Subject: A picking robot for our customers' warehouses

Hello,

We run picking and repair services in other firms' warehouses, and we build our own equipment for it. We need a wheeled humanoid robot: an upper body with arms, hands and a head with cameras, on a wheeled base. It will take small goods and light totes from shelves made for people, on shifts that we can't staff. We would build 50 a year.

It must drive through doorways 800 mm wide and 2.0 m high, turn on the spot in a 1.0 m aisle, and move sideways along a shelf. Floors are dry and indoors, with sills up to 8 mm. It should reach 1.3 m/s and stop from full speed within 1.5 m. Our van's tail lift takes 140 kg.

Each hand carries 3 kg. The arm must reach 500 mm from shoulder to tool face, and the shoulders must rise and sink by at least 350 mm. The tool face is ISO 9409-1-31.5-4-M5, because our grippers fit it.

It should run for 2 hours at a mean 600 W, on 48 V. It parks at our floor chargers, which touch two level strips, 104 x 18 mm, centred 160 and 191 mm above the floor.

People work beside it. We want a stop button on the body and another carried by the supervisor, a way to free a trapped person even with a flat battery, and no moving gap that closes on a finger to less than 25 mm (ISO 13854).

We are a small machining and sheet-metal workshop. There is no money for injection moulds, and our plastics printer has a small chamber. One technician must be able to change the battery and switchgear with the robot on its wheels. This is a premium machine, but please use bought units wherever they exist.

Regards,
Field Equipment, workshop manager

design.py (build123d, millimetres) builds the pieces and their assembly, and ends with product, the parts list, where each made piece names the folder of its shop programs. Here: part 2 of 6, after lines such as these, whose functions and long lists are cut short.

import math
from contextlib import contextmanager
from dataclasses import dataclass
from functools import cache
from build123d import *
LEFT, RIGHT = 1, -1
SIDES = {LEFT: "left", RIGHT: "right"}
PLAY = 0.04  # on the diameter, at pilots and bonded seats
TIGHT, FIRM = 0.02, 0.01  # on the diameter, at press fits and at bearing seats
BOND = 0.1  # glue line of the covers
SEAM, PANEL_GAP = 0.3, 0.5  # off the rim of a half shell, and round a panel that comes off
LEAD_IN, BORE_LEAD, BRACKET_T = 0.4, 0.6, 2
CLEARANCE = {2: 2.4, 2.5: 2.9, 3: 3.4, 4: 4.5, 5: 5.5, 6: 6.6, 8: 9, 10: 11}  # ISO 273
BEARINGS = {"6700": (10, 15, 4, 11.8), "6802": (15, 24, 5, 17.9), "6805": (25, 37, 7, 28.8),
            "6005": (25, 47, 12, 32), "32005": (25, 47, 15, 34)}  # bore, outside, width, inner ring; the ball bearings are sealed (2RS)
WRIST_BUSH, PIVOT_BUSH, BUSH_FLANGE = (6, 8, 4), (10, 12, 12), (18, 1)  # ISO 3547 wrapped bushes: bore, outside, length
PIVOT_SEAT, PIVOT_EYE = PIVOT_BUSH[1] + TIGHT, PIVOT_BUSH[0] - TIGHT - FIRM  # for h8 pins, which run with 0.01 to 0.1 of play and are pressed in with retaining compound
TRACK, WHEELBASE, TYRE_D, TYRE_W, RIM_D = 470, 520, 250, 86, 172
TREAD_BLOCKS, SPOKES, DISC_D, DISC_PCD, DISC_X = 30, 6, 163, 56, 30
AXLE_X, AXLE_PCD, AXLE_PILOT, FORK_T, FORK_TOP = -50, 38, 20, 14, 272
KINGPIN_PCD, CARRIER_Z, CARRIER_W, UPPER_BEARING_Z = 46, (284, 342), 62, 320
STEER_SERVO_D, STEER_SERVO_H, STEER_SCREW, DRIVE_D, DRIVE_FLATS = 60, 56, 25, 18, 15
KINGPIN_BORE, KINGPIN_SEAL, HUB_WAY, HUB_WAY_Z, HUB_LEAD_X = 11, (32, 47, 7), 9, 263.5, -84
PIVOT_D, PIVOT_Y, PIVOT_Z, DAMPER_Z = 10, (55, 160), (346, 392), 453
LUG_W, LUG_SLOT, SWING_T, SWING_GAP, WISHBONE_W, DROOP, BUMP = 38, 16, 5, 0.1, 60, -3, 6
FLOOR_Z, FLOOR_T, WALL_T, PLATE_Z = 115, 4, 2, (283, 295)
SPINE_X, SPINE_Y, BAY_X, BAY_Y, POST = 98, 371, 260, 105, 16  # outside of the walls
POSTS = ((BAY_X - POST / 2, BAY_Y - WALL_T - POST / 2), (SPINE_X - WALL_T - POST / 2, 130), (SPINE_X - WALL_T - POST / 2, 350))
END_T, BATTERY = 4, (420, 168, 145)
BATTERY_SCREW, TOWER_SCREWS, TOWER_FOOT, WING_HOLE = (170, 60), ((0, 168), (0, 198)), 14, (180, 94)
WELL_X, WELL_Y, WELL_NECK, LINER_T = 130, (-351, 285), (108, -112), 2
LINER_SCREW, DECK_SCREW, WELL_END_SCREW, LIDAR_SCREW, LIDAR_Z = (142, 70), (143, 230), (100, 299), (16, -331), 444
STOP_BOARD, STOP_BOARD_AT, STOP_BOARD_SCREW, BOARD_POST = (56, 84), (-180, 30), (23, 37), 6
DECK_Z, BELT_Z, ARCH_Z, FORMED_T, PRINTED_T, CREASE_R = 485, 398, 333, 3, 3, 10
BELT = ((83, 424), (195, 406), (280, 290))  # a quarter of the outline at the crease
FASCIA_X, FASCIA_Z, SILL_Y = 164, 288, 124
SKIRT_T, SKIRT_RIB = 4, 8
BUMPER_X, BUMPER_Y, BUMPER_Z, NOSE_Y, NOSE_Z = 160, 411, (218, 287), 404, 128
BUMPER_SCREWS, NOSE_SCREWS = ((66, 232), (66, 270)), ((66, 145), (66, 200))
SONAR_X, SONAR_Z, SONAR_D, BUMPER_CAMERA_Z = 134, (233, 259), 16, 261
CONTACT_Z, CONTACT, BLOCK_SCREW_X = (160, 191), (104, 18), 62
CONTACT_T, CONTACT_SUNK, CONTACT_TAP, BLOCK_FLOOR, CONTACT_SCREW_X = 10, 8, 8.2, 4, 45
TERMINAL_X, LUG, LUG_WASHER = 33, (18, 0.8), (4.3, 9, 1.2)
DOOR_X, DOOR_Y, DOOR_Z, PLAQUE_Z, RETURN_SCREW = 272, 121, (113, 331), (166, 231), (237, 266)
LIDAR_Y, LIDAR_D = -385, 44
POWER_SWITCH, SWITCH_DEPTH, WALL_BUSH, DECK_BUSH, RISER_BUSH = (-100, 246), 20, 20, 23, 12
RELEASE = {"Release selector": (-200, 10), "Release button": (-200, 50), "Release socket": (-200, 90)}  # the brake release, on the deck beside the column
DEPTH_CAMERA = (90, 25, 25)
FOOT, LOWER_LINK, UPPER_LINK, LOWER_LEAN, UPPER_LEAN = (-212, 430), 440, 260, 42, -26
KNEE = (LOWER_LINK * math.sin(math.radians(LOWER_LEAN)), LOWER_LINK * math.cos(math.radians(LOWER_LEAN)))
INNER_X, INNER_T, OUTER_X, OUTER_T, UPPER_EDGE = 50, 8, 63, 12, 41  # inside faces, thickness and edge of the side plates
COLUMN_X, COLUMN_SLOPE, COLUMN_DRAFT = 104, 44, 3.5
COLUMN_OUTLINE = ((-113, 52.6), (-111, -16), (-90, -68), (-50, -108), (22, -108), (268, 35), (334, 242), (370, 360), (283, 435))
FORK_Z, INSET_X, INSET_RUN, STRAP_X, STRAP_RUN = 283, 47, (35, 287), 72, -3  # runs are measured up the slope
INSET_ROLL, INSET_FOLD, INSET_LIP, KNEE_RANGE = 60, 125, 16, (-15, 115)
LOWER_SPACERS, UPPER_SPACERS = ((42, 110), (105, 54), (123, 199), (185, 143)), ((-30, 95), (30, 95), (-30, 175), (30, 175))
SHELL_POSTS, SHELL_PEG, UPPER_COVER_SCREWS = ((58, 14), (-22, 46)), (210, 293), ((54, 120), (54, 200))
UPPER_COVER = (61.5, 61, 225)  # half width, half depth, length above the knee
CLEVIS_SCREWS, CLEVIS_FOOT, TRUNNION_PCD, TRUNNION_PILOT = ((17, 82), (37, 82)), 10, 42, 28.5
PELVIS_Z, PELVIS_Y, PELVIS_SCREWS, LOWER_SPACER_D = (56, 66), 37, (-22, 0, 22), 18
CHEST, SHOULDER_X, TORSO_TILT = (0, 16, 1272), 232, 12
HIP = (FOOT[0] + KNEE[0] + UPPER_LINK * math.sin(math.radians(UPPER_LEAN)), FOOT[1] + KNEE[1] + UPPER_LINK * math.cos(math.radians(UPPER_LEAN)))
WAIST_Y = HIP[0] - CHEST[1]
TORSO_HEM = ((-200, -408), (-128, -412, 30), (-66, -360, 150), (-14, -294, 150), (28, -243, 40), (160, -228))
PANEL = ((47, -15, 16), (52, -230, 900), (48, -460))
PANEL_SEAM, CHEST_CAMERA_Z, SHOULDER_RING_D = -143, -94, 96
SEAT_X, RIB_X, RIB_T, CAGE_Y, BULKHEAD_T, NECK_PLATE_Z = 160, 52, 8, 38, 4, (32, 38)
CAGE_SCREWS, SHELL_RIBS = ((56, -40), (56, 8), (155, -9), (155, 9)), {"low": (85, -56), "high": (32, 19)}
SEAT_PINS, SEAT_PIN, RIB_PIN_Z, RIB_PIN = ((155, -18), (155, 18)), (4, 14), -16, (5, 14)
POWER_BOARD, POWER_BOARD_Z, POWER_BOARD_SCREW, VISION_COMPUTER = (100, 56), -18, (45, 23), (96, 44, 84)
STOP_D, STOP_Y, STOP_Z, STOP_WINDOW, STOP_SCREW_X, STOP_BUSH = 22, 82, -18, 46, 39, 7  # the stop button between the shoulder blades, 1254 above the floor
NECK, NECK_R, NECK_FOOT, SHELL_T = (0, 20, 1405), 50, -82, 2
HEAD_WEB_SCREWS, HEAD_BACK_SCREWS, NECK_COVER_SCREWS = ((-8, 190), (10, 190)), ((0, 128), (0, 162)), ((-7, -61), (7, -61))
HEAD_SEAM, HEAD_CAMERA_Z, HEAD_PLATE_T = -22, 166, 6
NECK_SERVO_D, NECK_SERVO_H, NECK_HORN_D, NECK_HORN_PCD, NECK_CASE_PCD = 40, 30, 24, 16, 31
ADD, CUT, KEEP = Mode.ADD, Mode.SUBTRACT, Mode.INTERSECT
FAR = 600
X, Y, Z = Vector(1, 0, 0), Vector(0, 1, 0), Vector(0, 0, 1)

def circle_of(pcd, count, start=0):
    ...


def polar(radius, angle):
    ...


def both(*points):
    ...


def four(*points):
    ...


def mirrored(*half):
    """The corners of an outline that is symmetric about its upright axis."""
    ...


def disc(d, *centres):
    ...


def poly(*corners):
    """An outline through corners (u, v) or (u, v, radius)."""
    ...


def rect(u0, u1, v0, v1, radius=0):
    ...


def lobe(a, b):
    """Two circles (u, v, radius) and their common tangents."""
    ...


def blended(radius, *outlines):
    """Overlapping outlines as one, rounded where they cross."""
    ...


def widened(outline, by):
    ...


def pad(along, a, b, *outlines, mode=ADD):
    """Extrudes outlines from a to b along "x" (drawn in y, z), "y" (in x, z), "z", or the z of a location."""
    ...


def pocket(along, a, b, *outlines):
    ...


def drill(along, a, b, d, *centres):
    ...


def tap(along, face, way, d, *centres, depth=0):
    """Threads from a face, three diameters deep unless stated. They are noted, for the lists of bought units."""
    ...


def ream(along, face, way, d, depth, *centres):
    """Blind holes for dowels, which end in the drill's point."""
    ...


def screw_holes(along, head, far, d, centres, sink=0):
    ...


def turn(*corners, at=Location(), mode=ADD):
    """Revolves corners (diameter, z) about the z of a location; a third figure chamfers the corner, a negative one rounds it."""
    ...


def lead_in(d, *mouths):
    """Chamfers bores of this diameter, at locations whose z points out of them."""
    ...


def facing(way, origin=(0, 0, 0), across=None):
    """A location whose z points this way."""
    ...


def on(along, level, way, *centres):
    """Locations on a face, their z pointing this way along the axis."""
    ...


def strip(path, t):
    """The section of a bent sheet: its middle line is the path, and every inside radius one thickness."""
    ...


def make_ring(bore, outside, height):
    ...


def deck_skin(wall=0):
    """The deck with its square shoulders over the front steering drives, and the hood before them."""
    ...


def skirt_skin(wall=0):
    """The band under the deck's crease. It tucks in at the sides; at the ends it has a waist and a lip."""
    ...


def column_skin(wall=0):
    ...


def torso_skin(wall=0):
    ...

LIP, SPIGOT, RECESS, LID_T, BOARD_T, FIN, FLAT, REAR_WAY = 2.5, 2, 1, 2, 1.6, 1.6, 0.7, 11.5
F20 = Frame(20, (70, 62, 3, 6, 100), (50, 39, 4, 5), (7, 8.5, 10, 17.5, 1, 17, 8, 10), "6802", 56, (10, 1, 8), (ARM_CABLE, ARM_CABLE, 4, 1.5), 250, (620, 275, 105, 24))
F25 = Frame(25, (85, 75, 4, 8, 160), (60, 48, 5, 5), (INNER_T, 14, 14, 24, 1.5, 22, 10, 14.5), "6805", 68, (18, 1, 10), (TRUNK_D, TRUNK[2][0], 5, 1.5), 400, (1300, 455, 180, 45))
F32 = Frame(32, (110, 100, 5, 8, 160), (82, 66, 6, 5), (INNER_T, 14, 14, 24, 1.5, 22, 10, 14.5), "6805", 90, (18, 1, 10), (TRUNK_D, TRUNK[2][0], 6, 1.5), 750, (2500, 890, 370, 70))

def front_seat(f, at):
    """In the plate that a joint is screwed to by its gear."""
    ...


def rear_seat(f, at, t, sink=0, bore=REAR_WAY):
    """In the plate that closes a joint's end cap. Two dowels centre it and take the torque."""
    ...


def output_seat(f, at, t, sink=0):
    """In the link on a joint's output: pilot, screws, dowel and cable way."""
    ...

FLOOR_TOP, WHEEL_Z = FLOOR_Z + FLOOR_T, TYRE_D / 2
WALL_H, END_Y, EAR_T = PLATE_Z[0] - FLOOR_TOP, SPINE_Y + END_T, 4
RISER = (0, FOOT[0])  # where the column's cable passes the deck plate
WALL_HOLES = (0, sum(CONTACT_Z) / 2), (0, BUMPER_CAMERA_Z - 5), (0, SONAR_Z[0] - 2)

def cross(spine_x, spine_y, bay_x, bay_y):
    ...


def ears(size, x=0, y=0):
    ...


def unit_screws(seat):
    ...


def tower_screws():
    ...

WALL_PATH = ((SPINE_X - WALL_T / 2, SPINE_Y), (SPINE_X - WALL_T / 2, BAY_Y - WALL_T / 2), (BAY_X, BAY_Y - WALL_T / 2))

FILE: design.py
def make_well_wall():
    with BuildPart() as p:
        pad("z", -WALL_H / 2, WALL_H / 2, strip(WALL_PATH, WALL_T))
        pocket("x", 0, SPINE_X, *(lobe((y, -40, 3), (y, 40, 3)) for y in range(200, 301, 20)))  # vents
        drill("y", 0, BAY_Y, 2.8, *[(RETURN_SCREW[0], way * (RETURN_SCREW[1] - FLOOR_TOP - WALL_H / 2)) for way in (1, -1)])
    return p.part


def make_end_wall():
    """Its wings back the ends of the bumper."""
    with BuildPart() as p:
        pad("z", 0, END_T, poly(*mirrored((SPINE_X + 4, FLOOR_Z, 2), (SPINE_X + 4, BUMPER_Z[0], 4), (BUMPER_X + 3, BUMPER_Z[0], 2), (BUMPER_X + 3, PLATE_Z[0], 2))))
        drill("z", 0, END_T, 4, *both(*BUMPER_SCREWS))
        screw_holes("z", 0, END_T, 4, both(*NOSE_SCREWS))
        screw_holes("z", 0, END_T, 3, both((DEPTH_CAMERA[0] / 4, BUMPER_CAMERA_Z)))
        drill("z", 0, END_T, WALL_BUSH, *WALL_HOLES)
    return p.part


def make_post(door=False):
    with BuildPart() as p:
        pad("z", 0, WALL_H, rect(-POST / 2, POST / 2, -POST / 2, POST / 2))
        tap("z", WALL_H, -1, 6, (0, 0))
        if door:
            drill("x", -POST, POST, 4, *[(0, z - FLOOR_TOP) for _, z in door_screws()[::2]])
    return p.part


def door_screws():
    return both((POSTS[0][1], PLAQUE_Z[0] + 8), (POSTS[0][1], PLAQUE_Z[1] - 8))


def stop_board_screws():
    return [(STOP_BOARD_AT[0] + x, STOP_BOARD_AT[1] + y) for x, y in four(STOP_BOARD_SCREW)]


def make_deck_plate():
    """The closed floor of the column's well: what is spilt there runs off its edges, outside the bays."""
    t = PLATE_Z[1] - PLATE_Z[0]
    with BuildPart() as p:
        pad("z", 0, t, cross(WELL_X + LINER_T, SPINE_Y, BAY_X, BAY_Y + 9))
        pocket("z", 0, t, disc(DECK_BUSH, *four(WING_HOLE)), disc(RISER_BUSH, RISER))
        drill("z", 0, t, 10, *[(x, FOOT[0] + y) for x, y in four(*CLEVIS_SCREWS)])
        screw_holes("z", 0, t, 8, tower_screws())
        drill("z", 0, t, 4, *unit_screws("deck"), *four(LINER_SCREW), *both(LIDAR_SCREW, WELL_END_SCREW))
        drill("z", 0, t, 3, *stop_board_screws())
        with Locations(*[(x, y, t) for x, y in four(*POSTS)]):
            CounterSinkHole(CLEARANCE[6] / 2, 6.72, counter_sink_angle=90)
    return p.part


LINER_PATH = tuple((x, z) for z, xs in ((PLATE_Z[1] + LINER_T / 2, (149, WELL_X + LINER_T / 2)), (DECK_Z - FORMED_T - LINER_T / 2, (WELL_X + LINER_T / 2, 151))) for x in xs)
LINER_Y = WELL_Y[1] + LINER_T
WELL_END_PATH = ((LINER_Y + 20, PLATE_Z[1] + LINER_T / 2), (LINER_Y - LINER_T / 2, PLATE_Z[1] + LINER_T / 2), (LINER_Y - LINER_T / 2, DECK_Z - FORMED_T - PANEL_GAP))
LIDAR_PATH = ((-323, PLATE_Z[1] + 1), (-372, PLATE_Z[1] + 1), (-372, LIDAR_Z - 1), (-408, LIDAR_Z - 1))


def make_well_liner():
    with BuildPart() as p:
        pad("y", -LINER_Y, LINER_Y, strip(LINER_PATH, LINER_T))
        screw_holes("z", PLATE_Z[1], BELT_Z, 4, four(LINER_SCREW)[:2])
        drill("z", BELT_Z, DECK_Z, 5.4, *four(DECK_SCREW)[:2])
    return p.part


def make_well_end():
    with BuildPart() as p:
        pad("x", 2 - WELL_X, WELL_X - 2, strip(WELL_END_PATH, LINER_T))
        screw_holes("z", PLATE_Z[1], BELT_Z, 4, both(WELL_END_SCREW))
    return p.part


def make_lidar_bracket():
    with BuildPart() as p:
        pad("x", -25, 25, strip(LIDAR_PATH, BRACKET_T))
        screw_holes("z", PLATE_Z[1], BELT_Z, 4, both(LIDAR_SCREW))
        screw_holes("z", BELT_Z, DECK_Z, 3, both((16, LIDAR_Y)))
    return p.part


def make_lidar():
    top = DECK_Z - LIDAR_Z
    with BuildPart() as p:
        turn((0, 0), (48, 0), (48, top - 9), (LIDAR_D, top - 9), (LIDAR_D, top + 21, -20), (0, top + 21))
        tap("z", 0, 1, 3, *both((16, 0)))
    return p.part


def make_battery():
    (width, depth, height) = BATTERY
    with BuildPart() as p:
        pad("z", 0, height, rect(-width / 2, width / 2, -depth / 2, depth / 2, 8))
        pocket("x", -width / 2, 12 - width / 2, rect(-70, 70, 60, 100, 4))  # sockets, behind the right door
        tap("z", 0, 1, 6, *four(BATTERY_SCREW))
    return p.part


def make_unit(width, depth, height):
    """A boxed electric unit on a foot, finned if it is large."""
    with BuildPart() as p:
        pad("z", 0, EAR_T, rect(-width / 2, width / 2, -depth / 2 - 12, depth / 2 + 12))
        pad("z", 0, height, rect(-width / 2, width / 2, -depth / 2, depth / 2, 3))
        screw_holes("z", 0, EAR_T, 4, ears((width, depth)))
        if width > 50:
            pocket("z", height - 6, height, *(rect(x - 2, x + 2, -depth, depth) for x in range(12 - width // 2, width // 2 - 8, 8)))
    return p.part


def make_stop_board():
    return make_board(*STOP_BOARD, four(STOP_BOARD_SCREW), 3)


def make_depth_camera():
    width, height, depth = DEPTH_CAMERA
    with BuildPart() as p:
        pad("z", 0, depth, rect(-width / 2, width / 2, -height / 2, height / 2, 10))
        drill("z", depth - 1, depth, 10, (-28, 0), (0, 0), (28, 0))
        tap("z", 0, 1, 3, *both((width / 4, 0)))
    return p.part


def make_sonar():
    with BuildPart() as p:
        turn((0, 1), (13, 1), (13, 2), (21, 2, 0.6), (21, 0), (SONAR_D, 0), (SONAR_D, -16, 1), (0, -16))
    return p.part


def make_panel_nut(d):
    with BuildPart() as p:
        pad("z", 0, 5, poly(*circle_of(1.4 * d, 6)))
        drill("z", 0, 5, d)
    return p.part


def make_grommet(d, length):
    with BuildPart() as p:
        turn((d - 2, 1.5), (d + 3, 1.5), (d + 3, 0), (d + 0.2, 0), (d + 0.2, -length), (d - 2, -length))
    return p.part


def make_panel_switch(head, height):
    with BuildPart() as p:
        turn((0, height), (head, height, 0.5), (head, 1.5), (18, 1.5, 0.6), (18, 0), (SONAR_D, 0), (SONAR_D, -SWITCH_DEPTH, 1), (0, -SWITCH_DEPTH))
    return p.part


def make_stop_button():
    with BuildPart() as p:
        turn((0, 26), (40, 26, -7), (40, 16), (20, 16), (20, 6), (29, 6), (29, 0), (STOP_D, 0), (STOP_D, -28, 1), (0, -28))
    return p.part


# ---------------------------------------------------------------- Base covers

def deck_windows():
    """The column's window with the lidar's bay, and the holes of the brake release. The column's nose stays 25 from the front edge and the lidar at every lean (ISO 13854)."""
    (neck_x, neck_y), (front, back), bay = WELL_NECK, WELL_Y, LIDAR_D / 2 + 0.75
    window = ((bay, LIDAR_Y - bay, bay - 0.5), (bay, front, 4), (neck_x, front, 6), (neck_x, neck_y, 6), (WELL_X, neck_y, 6), (WELL_X, back, 6))
    return poly(*mirrored(*window)), disc(SONAR_D + 0.3, *RELEASE.values())


def make_deck_cover():
    with BuildPart() as p:
        add(deck_skin())
        add(deck_skin(FORMED_T), mode=CUT)
        pocket("z", 0, BELT_Z, disc(2 * FAR))
        pocket("z", DECK_Z - 20, DECK_Z, *deck_windows())
        drill("z", DECK_Z - 20, DECK_Z, CLEARANCE[5], *four(DECK_SCREW))
    return p.part


@cache
def skirt():
    """The band, with a rib at each parting of its ends, and the ledge and the side tongues that are bonded to the deck cover."""
    with BuildPart() as tongue:
        add(deck_skin(FORMED_T + BOND))
        add(deck_skin(FORMED_T + PRINTED_T), mode=CUT)
        pad("z", BELT_Z - 1, BELT_Z + 12, rect(-FAR, FAR, -WHEELBASE / 2, WHEELBASE / 2), mode=KEEP)
    with BuildPart() as room:
        add(skirt_skin(SKIRT_T))
        pocket("z", BELT_Z - SKIRT_RIB, BELT_Z, disc(2 * FAR))
        pocket("z", 0, BELT_Z, *(rect(side * x - SKIRT_RIB, side * x + SKIRT_RIB, -FAR, FAR) for x in (BELT[0][0], FASCIA_X) for side in SIDES))
        add(skirt_skin(10))
    with BuildPart() as p:
        add(skirt_skin())
        add(room.part, mode=CUT)
        add(tongue.part)
        pocket("x", -FAR, FAR, poly(*mirrored((440, 200), (440, FASCIA_Z), (368, FASCIA_Z), (225, ARCH_Z, 60))))
    return p.part


def make_fascia():
    with BuildPart() as p:
        add(skirt())
        pad("z", 0, FAR, rect(-BELT[0][0], BELT[0][0], -FAR, 0), mode=KEEP)
    return p.part


def make_fascia_wing(side):
    """Parted from the fascia along its crease to fit the printer"""
    with BuildPart() as p:
        add(skirt())
        pad("z", 0, FAR, rect(side * BELT[0][0], side * FASCIA_X, -FAR, 0), mode=KEEP)
        pocket("y", -FAR, 0, lobe((side * 139, 354, 3.5), (side * 147, 342, 3.5)))
    return p.part


def make_fender(side):
    with BuildPart() as p:
        add(skirt())
        pad("z", 0, FAR, rect(side * FASCIA_X, side * FAR, -FAR, -SILL_Y), mode=KEEP)
    return p.part


def make_sill():
    with BuildPart() as p:
        add(skirt())
        pad("z", 0, FAR, rect(0, FAR, -SILL_Y, SILL_Y), mode=KEEP)
    return p.part


def make_horn(side):
    rows = ((214, ((165, -400), (188, -396), (196, -378), (165, -378))), (286, ((165, -409), (199, -403), (216, -370), (165, -370))),
            (373, ((181, -406), (199, -403), (203, -392), (181, -392))))
    with BuildPart() as p:
        for z, corners in rows:
            with BuildSketch(Plane.XY.offset(z)):
                add(poly(*((side * x, y) for x, y in corners)))
        loft(ruled=True)
        add(skirt_skin(), mode=CUT)
    return p.part


BUMPER_PATH = mirrored((-BUMPER_X, -END_Y - 0.7), (6 - BUMPER_X, 1 - BUMPER_Y))
SONARS = both(*((SONAR_X, z) for z in SONAR_Z))


def make_bumper(end):
    with BuildPart() as p:
        pad("z", *BUMPER_Z, strip(BUMPER_PATH, BRACKET_T))
        window = rect(-43, 43, BUMPER_CAMERA_Z - 11, BUMPER_CAMERA_Z + 11, 9) if end == "front" else disc(SONAR_D + 0.3, POWER_SWITCH)
        pocket("y", -BUMPER_Y, 2 - BUMPER_Y, window, disc(SONAR_D + 0.3, *SONARS), disc(CLEARANCE[4], *both(*BUMPER_SCREWS)))
    return p.part


BLOCK_SCREWS, CONTACT_SCREWS = (both(*((x, z) for z in CONTACT_Z)) for x in (BLOCK_SCREW_X, CONTACT_SCREW_X))
CONTACT_Y = CONTACT_SUNK - NOSE_Y - PRINTED_T


def contact_field(x, z, radius):
    """An outline that lies so far outside both contacts."""
    return rect(-CONTACT[0] / 2 - x, CONTACT[0] / 2 + x, CONTACT_Z[0] - CONTACT[1] / 2 - z, CONTACT_Z[1] + CONTACT[1] / 2 + z, radius)


def make_nose(end):
    with BuildPart() as p:
        pad("z", NOSE_Z, BUMPER_Z[0], poly(*mirrored((118, -END_Y), (98, -NOSE_Y, 8))))
        pocket("z", NOSE_Z + PRINTED_T, BUMPER_Z[0] - PRINTED_T, poly(*mirrored((114, -END_Y), (96, PRINTED_T - NOSE_Y, 5))))
        pad("y", -END_Y, 1 - NOSE_Y, disc(10, *both(*NOSE_SCREWS)))
        drill("y", -END_Y, -END_Y - 14, 2.7, *both(*NOSE_SCREWS))
        if end == "front":
            pad("y", 1 - NOSE_Y, 9 - NOSE_Y, disc(8, *BLOCK_SCREWS))
            pocket("y", -NOSE_Y, 9 - NOSE_Y, contact_field(3, 3, 4), disc(2.2, *BLOCK_SCREWS))
    return p.part


def charge_lane(z):
    """The height at which the lead of the contact at z passes the end wall."""
    return WALL_HOLES[0][1] + math.copysign(3.5, z - WALL_HOLES[0][1])


def lug_place(z):
    return facing(Y, (TERMINAL_X, CONTACT_Y, z), Vector(-TERMINAL_X, 0, charge_lane(z) - z))


def make_contact_block():
    """Insulates the charging contacts, and comes off the nose with them. Each lug lies in a window, on the bare back of its contact."""
    width, height = (size / 2 + 0.2 for size in CONTACT)
    with BuildPart() as p:
        pad("y", -NOSE_Y - PRINTED_T, -NOSE_Y, contact_field(16, 7, 4))
        pad("y", -NOSE_Y, CONTACT_Y + BLOCK_FLOOR, contact_field(3 - SEAM, 3 - SEAM, 4))
        pocket("y", -FAR, CONTACT_Y, *(rect(-width, width, z - height, z + height, 2) for z in CONTACT_Z))
        pocket("y", -FAR, 0, disc(CLEARANCE[4], *CONTACT_SCREWS), disc(CLEARANCE[3], *BLOCK_SCREWS))
        for z in CONTACT_Z:
            pocket(lug_place(z), 0, BLOCK_FLOOR, lobe((0, 0, 5.5), (LUG[0] + 12, 0, 3)))
    return p.part


def make_charging_contact():
    with BuildPart() as p:
        pad("z", 0, CONTACT_T, rect(-CONTACT[0] / 2, CONTACT[0] / 2, -CONTACT[1] / 2, CONTACT[1] / 2, 2))
        tap("z", 0, 1, 4, (TERMINAL_X, 0), *both((CONTACT_SCREW_X, 0)), depth=CONTACT_TAP)
    return p.part


def make_ring_lug():
    length, t = LUG
    with BuildPart() as p:
        pad("z", 0, t, lobe((0, 0, 4), (length / 2, 0, 2.5)))
        pad("x", length / 2, length, disc(5.6, (0, 3)))
        drill("z", 0, t, 4.3)
    return p.part


DOOR_FACE, DOOR_BOSS = DOOR_X - 6, 12
DOOR_PATH = tuple((x, s * (DOOR_Y - BRACKET_T / 2)) for s in (-1, 1) for x in (150, DOOR_FACE - BRACKET_T / 2)[::-s])


def make_side_door():
    with BuildPart() as p:
        pad("z", *DOOR_Z, strip(DOOR_PATH, BRACKET_T))
        drill("x", BAY_X, DOOR_X, DOOR_BOSS + 0.5, *door_screws())
        screw_holes("y", -DOOR_Y, DOOR_Y, 4, [RETURN_SCREW])
    return p.part


def make_door_panel():
    """The raised field of a door. Its bosses reach through the sheet to the frame."""
    with BuildPart() as p:
        for x, less in ((DOOR_FACE, 0), (DOOR_X, 1)):
            with BuildSketch(Plane.YZ.offset(x)):
                add(rect(3 * less - 109, 109 - 3 * less, DOOR_Z[0] + 9 * less, 262 - 12 * less))
        loft()
        pocket("x", DOOR_FACE, DOOR_X - 2.5, *(rect(s * 3, s * 86, DOOR_Z[0] + 14, 245, 6) for s in (1, -1)))
        pad("x", BAY_X, DOOR_FACE, disc(DOOR_BOSS, *door_screws()))
        screw_holes("x", BAY_X, DOOR_X, 4, door_screws())
    return p.part


def make_rating_plate():
    with BuildPart() as p:
        pad("z", 0, 1, rect(-103, 103, *PLAQUE_Z, 3))
        screw_holes("z", 0, 1, 4, door_screws())
    return p.part


# ---------------------------------------------------------------- Wheel corners: a wheel's z runs outward along its axle

def make_tyre():
    half, r = TYRE_W / 2, TYRE_D / 2
    side = [(RIM_D, half - 9), (RIM_D + 6, half - 3), (RIM_D + 30, half, -20), (TYRE_D - 8, half - 2, -12), (TYRE_D, 13), (TYRE_D - 7, 12.5), (TYRE_D - 7, 9.5), (TYRE_D, 9)]
    with BuildPart() as grooves:
        pad("y", -2.5, 2.5, *(poly((r + 1, s * 11), (r - 3, s * 11), (r - 7, s * 33), (r - 17, s * half), (r + 1, s * half)) for s in (1, -1)))
        pad("y", 10.5, 15.5, rect(r - 3.5, r, -10.5, 10.5))
    with BuildPart() as p:
        turn(*side, *((c[0], -c[1], *c[2:]) for c in side[::-1]))
        with PolarLocations(0, TREAD_BLOCKS):
            add(grooves.solids(), mode=CUT)
    return p.part


def make_hub_stator():
    with BuildPart() as p:
        turn((0, AXLE_X - 6), (AXLE_PILOT - PLAY, AXLE_X - 6, 0.5), (AXLE_PILOT - PLAY, AXLE_X), (50, AXLE_X), (50, -28), (140, -28), (140, 20), (0, 20))
        tap("z", AXLE_X, 1, 6, *circle_of(AXLE_PCD, 4, 45))
    return p.part


def make_hub_rotor():
    with BuildPart() as p:
        turn((0, DISC_X), (DISC_D + 1, DISC_X), (DISC_D + 1, DISC_X + 10), (RIM_D, DISC_X + 10, 1), (RIM_D, -35), (50.1, -35), (50.1, -28.1), (142, -28.1), (142, 20.1), (0, 20.1))
        tap("z", DISC_X, -1, 4, *circle_of(DISC_PCD, SPOKES, 180 / SPOKES), depth=9)
    return p.part


def make_wheel_disc():
    with BuildPart() as p:
        turn((0, 0), (DISC_D, 0), (DISC_D, 9), (DISC_D - 3, 9), (DISC_D - 10, 2), (42, 2), (38, 9, 1), (0, 9))
        with BuildSketch(mode=Mode.PRIVATE) as spokes:
            with PolarLocations(0, SPOKES):
                add(poly((15, -4), (79, -17), (80, -11), (34, 0), (80, 11), (79, 17), (15, 4)))
        pad("z", 1, 8, spokes.sketch)
        screw_holes("z", 0, 2, 4, circle_of(DISC_PCD, SPOKES, 180 / SPOKES))
    return p.part


def make_wheel_bracket():
    with BuildPart() as p:
        pad("x", AXLE_X - FORK_T, AXLE_X, poly(*mirrored((30, FORK_TOP), (30, WHEEL_Z - 30, 29))))
        pad("z", FORK_TOP - FORK_T, FORK_TOP, poly((AXLE_X, -30), (30, -30, 29), (30, 30, 29), (AXLE_X, 30)))
        drill("x", AXLE_X - FORK_T, AXLE_X, AXLE_PILOT, (0, WHEEL_Z))
        screw_holes("x", AXLE_X - FORK_T, AXLE_X, 6, [(y, WHEEL_Z + z) for y, z in circle_of(AXLE_PCD, 4, 45)], 6)
        drill("z", FORK_TOP - FORK_T, FORK_TOP, AXLE_PILOT)
        drill("z", FORK_TOP - FORK_T, FORK_TOP, 6, *circle_of(KINGPIN_PCD, 4, 45))
        drill("x", AXLE_X - FORK_T, 0, HUB_WAY, (0, HUB_WAY_Z))
    return p.part


KINGPIN_D, KINGPIN_SEAT, NUT_Z = BEARINGS["6005"][0] + FIRM, BEARINGS["6005"][1] - FIRM, UPPER_BEARING_Z + BEARINGS["6005"][2]
KINGPIN_THREAD, KINGPIN_TOP, KINGPIN_FLANGE = (NUT_Z + 1.5, NUT_Z + 7), 354, 8  # M20 x 1
LOWER_BEARING_Z, EYE_X = CARRIER_Z[0] + KINGPIN_SEAL[2], LUG_W / 2 + BUSH_FLANGE[1] + SWING_GAP


def make_steering_shaft():
    """The hub motor's lead rises through it on the steering axis, so that steering only twists it."""
    face, (start, end), pilot, land = FORK_TOP + KINGPIN_FLANGE, KINGPIN_THREAD, FORK_TOP - 4, KINGPIN_SEAL[0]
    with BuildPart() as p:
        turn((KINGPIN_BORE, pilot, 3), (AXLE_PILOT - PLAY, pilot, 0.5), (AXLE_PILOT - PLAY, FORK_TOP), (59, FORK_TOP, 0.5), (59, face, 0.5), (land, face),
             (land, LOWER_BEARING_Z, 0.8), (KINGPIN_D, LOWER_BEARING_Z), (KINGPIN_D, start - 2, 0.5), (18.4, start - 2), (18.4, start), (20, start), (20, end, 0.7),
             (DRIVE_D, end), (DRIVE_D, KINGPIN_TOP, 0.5), (KINGPIN_BORE, KINGPIN_TOP, 0.8))
        pocket("z", end + 1, KINGPIN_TOP, *(rect(s * DRIVE_FLATS / 2, s * 10, -10, 10) for s in (1, -1)))
        screw_holes("z", face, FORK_TOP, 6, circle_of(KINGPIN_PCD, 4, 45), 4)
    return p.part


def make_shaft_seal(bore, outside, width):
    with BuildPart() as p:
        turn((bore + 2, 0), (outside + 0.2, 0), (outside + 0.2, width, 0.5), (outside - 3, width), (outside - 3, 1.5), (bore + 4, 1.5), (bore + 3, width - 1.5), (bore, width - 2.5))
    return p.part


def make_locknut():
    with BuildPart() as p:
        pad("z", 0, 6, disc(32))
        pocket("z", 0, 6, *(rect(u - 2, u + 2, v - 2, v + 2) for u, v in circle_of(32, 4)))
        drill("z", 0, 6, 20)
    return p.part


def lug_bores(d, *centres):
    drill("x", -LUG_W, LUG_W, d, *centres)
    for way in (1, -1):
        lead_in(d, *on("x", way * LUG_W / 2, way, *centres))


def make_carrier():
    half, (low, high), y = CARRIER_W / 2, CARRIER_Z, PIVOT_Y[0]
    with BuildPart() as p:
        pad("z", low, high, poly(*mirrored((half, -half, 7), (half, half))))
        pad("x", -LUG_W / 2, LUG_W / 2, poly((0, low), (half, low), (half, low + 14, 12), (y + 12, PIVOT_Z[0] - 12, 10), (y + 12, PIVOT_Z[1] + 12, 11),
                                             (half, PIVOT_Z[1] + 12, 11), (half, high), (0, high)))
        pocket("z", low, FAR, poly(*mirrored((LUG_SLOT / 2, y - 13), (LUG_SLOT / 2, FAR))))
        lug_bores(PIVOT_SEAT, *[(y, z) for z in PIVOT_Z])
        drill("z", low, high, 42)
        drill("z", low, LOWER_BEARING_Z + BEARINGS["32005"][2], KINGPIN_SEAT)
        drill("z", UPPER_BEARING_Z, high, KINGPIN_SEAT)
        lead_in(KINGPIN_SEAT, facing(-Z, (0, 0, low)), facing(Z, (0, 0, high)))
        tap("z", high, -1, 4, *four((STEER_SCREW, STEER_SCREW - 2)))
    return p.part


def make_steering_servo():
    with BuildPart() as p:
        pad("z", 0, 6, rect(-30, 30, -28, 28, 5))
        turn((0, -2), (47 - PLAY, -2), (47 - PLAY, 0), (STEER_SERVO_D, 0), (STEER_SERVO_D, STEER_SERVO_H, 2), (0, STEER_SERVO_H))
        turn((0, -2), (24.1, -2), (24.1, 14), (32.1, 14), (32.1, 20.1), (0, 20.1), mode=CUT)
        drill("z", 0, STEER_SERVO_H, KINGPIN_BORE)
        screw_holes("z", 0, 6, 4, four((STEER_SCREW, STEER_SCREW - 2)))
    return p.part


def make_steering_output():
    with BuildSketch() as socket:
        Circle(DRIVE_D / 2 + 0.1)
        Rectangle(DRIVE_FLATS + PLAY, 2 * DRIVE_D, mode=KEEP)
    with BuildPart() as p:
        turn((KINGPIN_BORE, -1), (24, -1), (24, 14.1), (32, 14.1), (32, 20), (KINGPIN_BORE, 20))
        pocket("z", -1, 13, socket.sketch)
    return p.part


def make_tower():
    y, foot = PIVOT_Y[1], PLATE_Z[1] + TOWER_FOOT
    with BuildPart() as p:
        pad("x", -LUG_W / 2, LUG_W / 2, poly((y - 14, PLATE_Z[1]), (y + 50, PLATE_Z[1]), (y + 50, foot), (y + 22, foot, 6), (y + 12, DAMPER_Z + 12, 11), (y - 14, DAMPER_Z + 12, 11)))
        pocket("y", 0, FAR, poly(*mirrored((LUG_SLOT / 2, foot + 8, 7.5), (LUG_SLOT / 2, FAR))))
        lug_bores(PIVOT_SEAT, *[(y, z) for z in PIVOT_Z])
        lug_bores(PIVOT_EYE, (y, DAMPER_Z))
        tap("z", PLATE_Z[1], 1, 8, TOWER_SCREWS[0], depth=30)
        tap("z", PLATE_Z[1], 1, 8, TOWER_SCREWS[1], depth=TOWER_FOOT)
    return p.part


def make_swing_arm():
    ends = (0, 0), (PIVOT_Y[1] - PIVOT_Y[0], 0)
    with BuildPart() as p:
        pad("z", 0, SWING_T, lobe(*((*end, 11) for end in ends)))
        drill("z", 0, SWING_T, PIVOT_EYE, *ends)
        lead_in(PIVOT_EYE, *on("z", SWING_T, 1, *ends))
    return p.part


def make_wishbone():
    """The lower arm is one piece, to take the wheel's side load in torsion."""
    span = PIVOT_Y[1] - PIVOT_Y[0]
    with BuildPart() as p:
        pad("z", -WISHBONE_W / 2, WISHBONE_W / 2, lobe((0, 0, 11), (span, 0, 11)))
        for eye, way, depth in ((0, 1, 23), (span, -1, 22)):  # forks with flared mouths
            half = ((eye - 12 * way, EYE_X + 1, 0), (eye - 9 * way, EYE_X, 0), (eye + depth * way, EYE_X, 6))
            pocket("y", -11, 11, poly(*half, *((u, -v, r) for u, v, r in half[::-1])))
        drill("z", -WISHBONE_W, WISHBONE_W, PIVOT_EYE, (0, 0), (span, 0))
        for way in (1, -1):
            lead_in(PIVOT_EYE, *on("z", way * WISHBONE_W / 2, way, (0, 0), (span, 0)))
    return p.part


def damper_length(lift):
    reach, rise = polar(PIVOT_Y[1] - PIVOT_Y[0], lift)
    return math.hypot(reach, DAMPER_Z - PIVOT_Z[0] - rise)


SPRING_SEATS, PISTON_Z = (40, 110), 70  # from the damper's lower eye


def damper_eye(z):
    pad("x", 0.4 - LUG_SLOT / 2, LUG_SLOT / 2 - 0.4, disc(19, (0, z)))
    drill("x", -LUG_SLOT, LUG_SLOT, PIVOT_D + 0.06, (0, z))


def make_damper_tube():
    length, seat = damper_length(0), SPRING_SEATS[1]
    gland, room = PISTON_Z + length - damper_length(DROOP), PISTON_Z + 5 + length - damper_length(BUMP)
    with BuildPart() as p:
        turn((0, length), (13, length), (13, seat + 3), (30, seat + 3), (30, seat), (19, seat), (19, PISTON_Z - 12), (8.06, PISTON_Z - 12), (8.06, gland),
             (14.06, gland), (14.06, room), (0, room))
        damper_eye(length)
    return p.part


def make_damper_rod():
    seat = SPRING_SEATS[0]
    with BuildPart() as p:
        turn((0, 0), (13, 0), (13, seat - 3), (30, seat - 3), (30, seat), (19, seat), (19, seat + 4), (8, seat + 4), (8, PISTON_Z), (14, PISTON_Z), (14, PISTON_Z + 5), (0, PISTON_Z + 5))
        damper_eye(0)
    return p.part


# ---------------------------------------------------------------- Column: drives on the left, idle bearings on the right

COLUMN_JOINT = facing(X, (INNER_X + F32.nose, 0, 0))
FOOT_JOINT = KNEE_JOINT = COLUMN_JOINT * Rot(0, 0, 90)  # cable ports up and down
HIP_JOINT = Pos(0, 0, UPPER_LINK) * KNEE_JOINT
WAIST_JOINT = Pos(0, 0, PELVIS_Z[1] - F25.z_end)
TRUNNION_SCREWS, TRUNNION_T = circle_of(TRUNNION_PCD, 4, 45), 4


def inner_seat(side, f, at):
    if side == LEFT:
        front_seat(f, at)
    else:
        rear_seat(f, at, INNER_T, f.screw, f.shoulder)
        drill(at, f.z_end - INNER_T, f.z_end - 1, f.seat - FIRM)
        lead_in(f.seat - FIRM, at * facing(-Z, (0, 0, f.z_end - INNER_T)))


def outer_seat(side, f, y=0, z=0):
    if side == LEFT:
        output_seat(f, Pos(0, y, z) * COLUMN_JOINT, OUTER_T, f.out_screw)
    else:
        pocket("x", -OUTER_X, -FAR, disc(TRUNNION_PILOT, (y, z)), disc(4, *[(y + u, z + v) for u, v in TRUNNION_SCREWS]))


def make_clevis(side):
    sole = PLATE_Z[1] - FOOT[1]
    with BuildPart() as p:
        pad("x", side * INNER_X, side * (INNER_X + INNER_T), poly(*mirrored((94, sole), (94, sole + CLEVIS_FOOT), (58, -30, 60), (58, 58, 57))))
        pad("z", sole, sole + CLEVIS_FOOT, rect(side * 8, side * INNER_X, -94, 94))
        screw_holes("z", sole, sole + CLEVIS_FOOT, 10, [(x, y) for x, y in four(*CLEVIS_SCREWS) if x * side > 0])
        inner_seat(side, F32, FOOT_JOINT)
    return p.part


def make_lower_plate(side):
    inside, outside = side * OUTER_X, side * (OUTER_X + OUTER_T)
    along = lambda s, r: (*polar(s, 90 - LOWER_LEAN), r)
    with BuildPart() as p:
        pad("x", inside, outside, poly((-56, -56, 50), (30, -56, 50), (318, 252, 60), (350, 352, 25), (284, 404, 25), (135, 262, 100), (-56, 32, 50)))
        pocket("x", inside, outside, lobe(along(90, 24), along(180, 24)), lobe(along(245, 24), along(275, 24)))
        screw_holes("x", outside, inside, 6, LOWER_SPACERS, 6)
        drill("x", inside, outside, 4, *SHELL_POSTS)
        drill("x", inside, outside, 4 - TIGHT, SHELL_PEG)
        outer_seat(side, F32)
        outer_seat(side, F32, *KNEE)
    return p.part


def make_upper_plate(side):
    inside, outside = side * INNER_X, side * (INNER_X + INNER_T)
    with BuildPart() as p:
        pad("x", inside, outside, blended(20, disc(F32.d), rect(-UPPER_EDGE, UPPER_EDGE, 0, UPPER_LINK), disc(F25.d + 1, (0, UPPER_LINK))))
        pocket("x", inside, outside, lobe((0, 105, 17), (0, 165, 17)))
        screw_holes("x", outside, inside, 5, UPPER_SPACERS, 5)
        for way in (1, -1):
            tap("y", way * UPPER_EDGE, -way, 3, *[(side * x, z) for x, z in UPPER_COVER_SCREWS])
        inner_seat(side, F32, KNEE_JOINT)
        inner_seat(side, F25, HIP_JOINT)
    return p.part


def make_spacer(d, half, thread):
    with BuildPart() as p:
        turn((0, -half), (d, -half, 0.5), (d, half, 0.5), (0, half))
        for way in (1, -1):
            tap("z", way * half, -way, thread, (0, 0))
    return p.part


def make_trunnion():
    shoulder = INNER_X + INNER_T - OUTER_X - OUTER_T
    with BuildPart() as p:
        turn((16, TRUNNION_T, 0.5), (54, TRUNNION_T, 0.5), (54, 0), (TRUNNION_PILOT - PLAY, 0), (TRUNNION_PILOT - PLAY, shoulder, 0.3), (F32.shaft + FIRM, shoulder),
             (F32.shaft + FIRM, shoulder - F32.width, 0.5), (16, shoulder - F32.width, 0.5))
        screw_holes("z", 0, TRUNNION_T, 4, TRUNNION_SCREWS)
    return p.part


SLOPE_UP = (90 - COLUMN_SLOPE, 0, 0)  # the turn that stands the front slope upright
SLOPE = Rot(*SLOPE_UP).inverse() * facing(-Y)

RIDGE = Plane(SLOPE).to_local_coords(Vector(0, *COLUMN_OUTLINE[0])).Z


def strap_screw(side):
    """On the front slope's face."""
    return SLOPE * Pos(0, STRAP_RUN, RIDGE) * Rot(0, side * COLUMN_DRAFT, 0) * Pos(side * STRAP_X, 0, 0)


def inset_window(gap, past=0):
    return poly(*mirrored((INSET_X + gap, INSET_RUN[0] - gap, 14), (INSET_X + gap, INSET_RUN[1] + past)))


def column_notches():
    """For the upper link, and for the clevis."""
    return poly((0, FORK_Z), (250, FORK_Z), (300, FORK_Z - 24), (FAR, FORK_Z - 24), (FAR, FAR), (0, FAR)), rect(-200, 215, -200, -4)


def make_column_shell(side):
    with BuildPart() as p:
        add(column_skin())
        add(column_skin(FORMED_T), mode=CUT)
        pocket("x", side * SEAM, -side * FAR, disc(3 * FAR))
        pocket("x", -OUTER_X, OUTER_X, *column_notches())
        pocket(SLOPE, 80, FAR, inset_window(PANEL_GAP, INSET_LIP))
        screw_holes("x", 0, side * COLUMN_X, 4, SHELL_POSTS)
        drill(strap_screw(side), -2 * FORMED_T, 1, CLEARANCE[3])
    return p.part


def make_shell_strap():
    """Holds the two shells' front seam shut from behind"""
    seats = [Rot(*SLOPE_UP) * strap_screw(side) * Pos(0, 0, -FORMED_T) for side in SIDES]
    with BuildPart() as p:
        for side, seat in zip(SIDES, seats):
            pad(seat, -6, 0, rect(-side * STRAP_X, side * 6, -7, 7))
            drill(seat, -6, 0, 2.2)
    return p.part


def inset_roll(wall):
    """The inset's top rolls over into the knee's mouth, until it lies parallel to a link folded a little further than the knee goes."""
    run, out, (along, down) = INSET_RUN[1], RIDGE + SEAM, polar(200, 180 - INSET_FOLD + LOWER_LEAN + COLUMN_SLOPE - 90)
    with BuildSketch() as s:
        add(poly((0, out), (run, out, INSET_ROLL), (run + along, out - down), (0, out - down)), rotation=COLUMN_SLOPE)
    return widened(s.sketch, -wall) if wall else s.sketch


def make_column_inset():
    """Two ribs under it clip onto the column's front spacers, and the shells trap the ends of two cross bars"""
    with BuildPart() as bars:
        pad(SLOPE, 100, 130, *(rect(-INSET_X - 9, INSET_X + 9, run - 3, run + 3) for run in (70, 255)))
        add(column_skin(FORMED_T + SEAM), mode=KEEP)
    with BuildSketch() as clip:
        add(blended(4, disc(LOWER_SPACER_D + 5), rect(-5, 5, 0, 80)))
        add(disc(LOWER_SPACER_D + BOND), mode=CUT)
        add(poly(*mirrored((14, -14), (8.2, -5.5), (8.2, 0))), mode=CUT)
    with BuildSketch() as rib:
        add(rect(45, 275, 96, 130), rotation=COLUMN_SLOPE)
        with Locations(*LOWER_SPACERS[::2]):
            add(clip.sketch, rotation=COLUMN_SLOPE)
    with BuildPart() as room:
        add(column_skin(FORMED_T))
        pad("x", -OUTER_X, OUTER_X, inset_roll(FORMED_T), mode=KEEP)
        for side in SIDES:
            pocket("x", side * 27, side * 33, rib.sketch)
    with BuildPart() as panel:
        add(column_skin())
        pad("x", -INSET_X, INSET_X, inset_roll(0), mode=KEEP)
        add(room.part, mode=CUT)
        pad(SLOPE, 30, FAR, inset_window(0, INSET_LIP), mode=KEEP)
        add(bars.part)
    with BuildPart() as p:
        add(panel.part, rotation=SLOPE_UP)
    return p.part


def make_shell_post():
    return make_ring(4.3, 16, COLUMN_X - FORMED_T - OUTER_X - OUTER_T)


def upper_link_skin(wall):
    (width, depth, length), bevel = UPPER_COVER, 15.5 + 1.4 * wall
    with BuildPart() as p:
        pad("x", wall - width, width - wall, poly(*mirrored((depth - wall, length), (depth - wall, wall - depth, depth - wall - 0.5))))
        pocket("z", 52 - wall, length, *(poly((s * (width - bevel), t * depth), (s * width, t * depth), (s * width, t * (depth - bevel))) for s, t in four((1, 1))))
    return p.part


def make_upper_link_shell():
    """The back half; the front one is the same piece."""
    with BuildPart() as room:
        add(upper_link_skin(2.5))
        drill("y", UPPER_EDGE, FAR, 10.5, *both(*UPPER_COVER_SCREWS))
    with BuildPart() as p:
        add(upper_link_skin(0))
        add(room.part, mode=CUT)
        pocket("y", SEAM, -FAR, disc(FAR))
        drill("x", -FAR, FAR, F32.pilot)
        cover_screw_holes("y", UPPER_EDGE, 1, 3, both(*UPPER_COVER_SCREWS))
    return p.part


def make_pelvis(side):
    """The left cheek carries the waist's seat; the right one is screwed to its edge."""
    half, edge = PELVIS_Y, [(y, sum(PELVIS_Z) / 2) for y in PELVIS_SCREWS]
    with BuildPart() as p:
        pad("x", side * OUTER_X, side * (OUTER_X + OUTER_T), poly(*mirrored((half, PELVIS_Z[1]), (half, -half, half - 1))))
        outer_seat(side, F25)
        if side == LEFT:
            pad("z", *PELVIS_Z, blended(11, disc(F25.d), rect(-OUTER_X, OUTER_X, -half, half)))
            rear_seat(F25, WAIST_JOINT, PELVIS_Z[1] - PELVIS_Z[0])
            tap("x", -OUTER_X, 1, 5, *edge)
        else:
            screw_holes("x", -OUTER_X - OUTER_T, -OUTER_X, 5, edge)
    return p.part


# ---------------------------------------------------------------- Torso

TORSO, UPRIGHT = Rot(-TORSO_TILT, 0, 0), Rot(TORSO_TILT, 0, 0)  # the shells in the chest's axes, and the chest in theirs
WAIST_Z = HIP[1] + PELVIS_Z[1] - F25.z_end - CHEST[2]
CHEST_FLOOR, RIB_MID = (WAIST_Z - RECESS, WAIST_Z + 11), RIB_X + RIB_T / 2
RIB_SCREWS, CAMERA_Y, CAMERA_SCREWS = four((RIB_MID, 25)), -114, both((15, -96))
CAMERA_PATH = ((-88, CHEST_FLOOR[0] - 1), (CAMERA_Y + 1, CHEST_FLOOR[0] - 1), (CAMERA_Y + 1, CHEST_CAMERA_Z + 8))
COMPUTER_Y, RIB_SEAT = 4, 6
STOP_SCREWS, STOP_FOOT = both((STOP_SCREW_X, STOP_Z)), CAGE_Y + BULKHEAD_T + BRACKET_T / 2
STOP_PATH = mirrored((STOP_SCREW_X + 8, STOP_FOOT), (STOP_SCREW_X - 11, STOP_FOOT), (STOP_SCREW_X - 11, STOP_Y - BRACKET_T / 2))
NECK_HOLE, ARM_HOLE = (2 * NECK_R + 7, (0, -10)), SHOULDER_RING_D + 4


def make_chest_floor():
    with BuildPart() as p:
        pad("z", *CHEST_FLOOR, poly(*mirrored((RIB_X + RIB_T, CAGE_Y), (RIB_X + RIB_T, -CAGE_Y - 10, 10), (26, -106, 8))))
        output_seat(F25, Pos(0, WAIST_Y, WAIST_Z), CHEST_FLOOR[1] - CHEST_FLOOR[0], F25.out_screw + 0.5)
        screw_holes("z", *CHEST_FLOOR, 4, RIB_SCREWS)
        drill("z", *CHEST_FLOOR, 4, *CAMERA_SCREWS, *ears(VISION_COMPUTER, 0, COMPUTER_Y))
    return p.part


def make_chest_rib():
    """A dowel in each edge, tight in rib and bulkhead, takes the shoulders' torque from the bulkheads."""
    pin, length = RIB_PIN
    with BuildPart() as p:
        pad("x", -RIB_T / 2, RIB_T / 2, rect(-CAGE_Y, CAGE_Y, CHEST_FLOOR[1], NECK_PLATE_Z[0]))
        pocket("x", -RIB_T, RIB_T, rect(-22, 22, -70, 12, 12))
        for way, end in ((1, CHEST_FLOOR[1]), (-1, NECK_PLATE_Z[0])):
            tap("z", end, way, 4, *[(0, y) for _, y in RIB_SCREWS[:2]])
            tap("y", -way * CAGE_Y, way, 4, *[(0, z) for _, z in CAGE_SCREWS[:2]])
            ream("y", -way * CAGE_Y, way, pin - TIGHT, length - BULKHEAD_T + 1, (0, RIB_PIN_Z))
    return p.part


def power_board_screws():
    return [(x, POWER_BOARD_Z + z) for x, z in four(POWER_BOARD_SCREW)]


def make_bulkhead(way):
    end, rib_screws = SEAT_X - F20.nose + F20.plate + 3, both(*SHELL_RIBS.values())
    with BuildPart() as p:
        pad("z", 0, BULKHEAD_T, poly(*mirrored((100, -72, 10), (end, -22, 2), (end, 24, 2), (70, NECK_PLATE_Z[0], 10))))
        screw_holes("z", 0, BULKHEAD_T, 4, both(*CAGE_SCREWS))
        drill("z", 0, BULKHEAD_T, SEAT_PIN[0] - TIGHT, *both(*SEAT_PINS))
        drill("z", 0, BULKHEAD_T, RIB_PIN[0] - TIGHT, *both((RIB_MID, RIB_PIN_Z)))
        drill("z", 0, BULKHEAD_T, 36, *both((86, -4)))
        if way < 0:
            screw_holes("z", 0, BULKHEAD_T, 4, rib_screws)
            drill("z", 0, BULKHEAD_T, 3, *power_board_screws())
        else:
            drill("z", 0, BULKHEAD_T, 13, *rib_screws)  # for the driver
            drill("z", 0, BULKHEAD_T, 4, *back_screws(), *STOP_SCREWS)
            drill("z", 0, BULKHEAD_T, STOP_BUSH, (0, STOP_Z))
    return p.part


def make_stop_bracket():
    """It is the button's yellow ground (ISO 13850)."""
    with BuildPart() as p:
        pad("z", STOP_Z - 25, STOP_Z + 25, strip(STOP_PATH, BRACKET_T))
        pocket("y", CAGE_Y, STOP_Y, disc(STOP_D + 0.3, (0, STOP_Z)), disc(CLEARANCE[4], *STOP_SCREWS))
    return p.part


def back_screws(*levels):
    return both(*((x - 14, z) for level, (x, z) in SHELL_RIBS.items() if level in levels or not levels))


def make_shoulder_seat():
    """Two dowels a side, tight in seat and bulkhead, carry the arm without friction: 130 N m in a hard stop shear each with 145 MPa."""
    inside, (pin, length) = SEAT_X - F20.nose, SEAT_PIN
    with BuildPart() as p:
        pad("x", inside, inside + F20.plate, rect(-CAGE_Y, CAGE_Y, -CAGE_Y, CAGE_Y, 15))
        front_seat(F20, facing(X, (SEAT_X, 0, 0)))
        for way in (1, -1):
            tap("y", way * CAGE_Y, -way, 4, *CAGE_SCREWS[2:], depth=10)
            ream("y", way * CAGE_Y, -way, pin - TIGHT, length - BULKHEAD_T + 1, *SEAT_PINS)
    return p.part


def make_neck_plate():
    y = NECK[1] - CHEST[1]
    with BuildPart() as p:
        pad("z", *NECK_PLATE_Z, rect(-RIB_X - RIB_T - 3, RIB_X + RIB_T + 3, -32, 32, 3))
        screw_holes("z", *NECK_PLATE_Z, 4, RIB_SCREWS)
        screw_holes("z", *NECK_PLATE_Z, 3, [(u, y + v) for u, v in circle_of(NECK_CASE_PCD, 4, 45)])
    return p.part


def make_camera_bracket():
    with BuildPart() as p:
        pad("x", -30, 30, strip(CAMERA_PATH, BRACKET_T))
        screw_holes("z", CHEST_FLOOR[0] - BRACKET_T, 0, 4, CAMERA_SCREWS)
        screw_holes("y", CAMERA_Y, 0, 3, both((DEPTH_CAMERA[0] / 4, CHEST_CAMERA_Z)))
    return p.part


def make_power_board():
    return make_board(*POWER_BOARD, four(POWER_BOARD_SCREW), 3)


def torso_hem():
    return poly(*TORSO_HEM, (TORSO_HEM[-1][0], -FAR), (TORSO_HEM[0][0], -FAR))


@cache
def torso_wall():
    with BuildPart() as p:
        add(torso_skin())
        add(torso_skin(FORMED_T), mode=CUT)
        pocket(UPRIGHT * facing(X), -FAR, FAR, torso_hem())
    return p.part


def panel_window(gap):
    return poly(*mirrored(*((c[0] + gap, c[1] + gap, *c[2:]) for c in PANEL)))


def torso_openings(way):
    """The wide ones, then the narrow: in front the panel and the loudspeaker's slit; at the back driver holes, the stop button's window and vents"""
    if way < 0:
        return [panel_window(BOND)], [lobe((-24, 2, 1.6), (24, 2, 1.6))]
    stop = disc(STOP_WINDOW, (0, (UPRIGHT * Pos(0, STOP_Y + 9, STOP_Z)).position.Z))
    return [disc(13, *[(x, z + 18.5 - z / 20) for x, z in back_screws()]), stop], [lobe((-40, z, 3.5), (40, z, 3.5)) for z in (-70, -86, -102)]


def make_torso_shell(way):
    wide, narrow = torso_openings(way)
    with BuildPart() as p:
        add(torso_wall())
        pocket("y", way * SEAM, -way * FAR, disc(2 * FAR))
        drill("z", 0, FAR, *NECK_HOLE)
        drill("x", -FAR, FAR, ARM_HOLE)
        pocket("y", way * 20, way * FAR, *wide, *narrow)
    return p.part


def camera_window(rim=0):
    return rect(-40 - rim, 40 + rim, CHEST_CAMERA_Z - 9 - rim, CHEST_CAMERA_Z + 9 + rim, 8)


def camera_bezel():
    with BuildPart() as p:
        with Locations((0, -2, 0)):
            add(torso_wall())
        pad(UPRIGHT * facing(-Y), 0, FAR, camera_window(4), mode=KEEP)
    return p.part


def make_chest_panel(upper):
    with BuildPart() as p:
        add(torso_wall())
        pad("y", -FAR, -20, panel_window(0), mode=KEEP)
        pocket("z", PANEL_SEAM, -FAR if upper else FAR, disc(FAR))
        if upper:
            add(camera_bezel())
            pocket(UPRIGHT * facing(-Y), 0, FAR, camera_window())
    return p.part


def make_shell_rib(way, level):
    """Bonded into a torso shell, and screwed to the bulkhead."""
    (x, z), face = SHELL_RIBS[level], way * (CAGE_Y + BULKHEAD_T)
    with BuildPart() as p:
        pad("y", face, way * 200, rect(-x - 8, x + 8, z - 6, z + 6))
        add(torso_skin(FORMED_T + BOND), rotation=(-TORSO_TILT, 0, 0), mode=KEEP)
        if level == "low":
            pocket("z", z - 6, z + 6, rect(-58, 58, face + way * 8, face + way * (50 if way > 0 else 66), 12))
        if way < 0:
            drill("y", face, face - 14, 2.7, *both((x, z)))
        else:
            screw_holes("y", 200, face, 4, back_screws(level), 200 - face - RIB_SEAT)
    return p.part


# ---------------------------------------------------------------- Neck and head

HORN, NECK_BRACKET_T, NECK_BAR_Y, HEAD_PLATE_Y = 1, 6, 45, (-100, 30)
YAW_SERVO = Pos(0, 0, CHEST[2] + NECK_PLATE_Z[1] - NECK[2])
NOD_SERVO = facing(X, (-HEAD_PLATE_T / 2 - HORN - NECK_SERVO_H, 0, 0))
HORN_Z = YAW_SERVO.position.Z + NECK_SERVO_H + HORN
HORN_SCREWS, CASE_SCREWS = circle_of(NECK_HORN_PCD, 4, 45), circle_of(NECK_CASE_PCD, 4, 45)
HEAD_CAMERA_SCREWS, HEAD_CAMERA_T = ((0, 11), (0, -11)), 16


def make_neck_servo():
    top = NECK_SERVO_H
    with BuildPart() as p:
        turn((0, 0), (NECK_SERVO_D, 0, 1), (NECK_SERVO_D, top, 1), (NECK_HORN_D + 0.1, top), (NECK_HORN_D + 0.1, top - 5), (NECK_HORN_D + 4.1, top - 5),
             (NECK_HORN_D + 4.1, top - 9), (0, top - 9))
        tap("z", 0, 1, 3, *CASE_SCREWS)
    return p.part


def make_neck_horn():
    top = NECK_SERVO_H
    with BuildPart() as p:
        turn((0, top + HORN), (NECK_HORN_D, top + HORN), (NECK_HORN_D, top - 5.1), (NECK_HORN_D + 4, top - 5.1), (NECK_HORN_D + 4, top - 8.9), (0, top - 8.9))
        tap("z", top + HORN, -1, 2.5, *HORN_SCREWS)
    return p.part


def make_neck_bracket():
    x = NOD_SERVO.position.X
    with BuildPart() as p:
        pad("z", HORN_Z, HORN_Z + NECK_BRACKET_T, poly((x, -16), (-12, -NECK_BAR_Y), (12, -NECK_BAR_Y), (12, NECK_BAR_Y), (-12, NECK_BAR_Y), (x, 16)))
        pad("x", x - NECK_BRACKET_T, x, poly(*mirrored((16, HORN_Z), (16, 16, 6))))
        screw_holes("x", x - NECK_BRACKET_T, x, 3, CASE_SCREWS)
        screw_holes("z", HORN_Z, 0, 2.5, HORN_SCREWS)
        for way in (1, -1):
            tap("y", way * NECK_BAR_Y, -way, 2.5, *NECK_COVER_SCREWS)
    return p.part
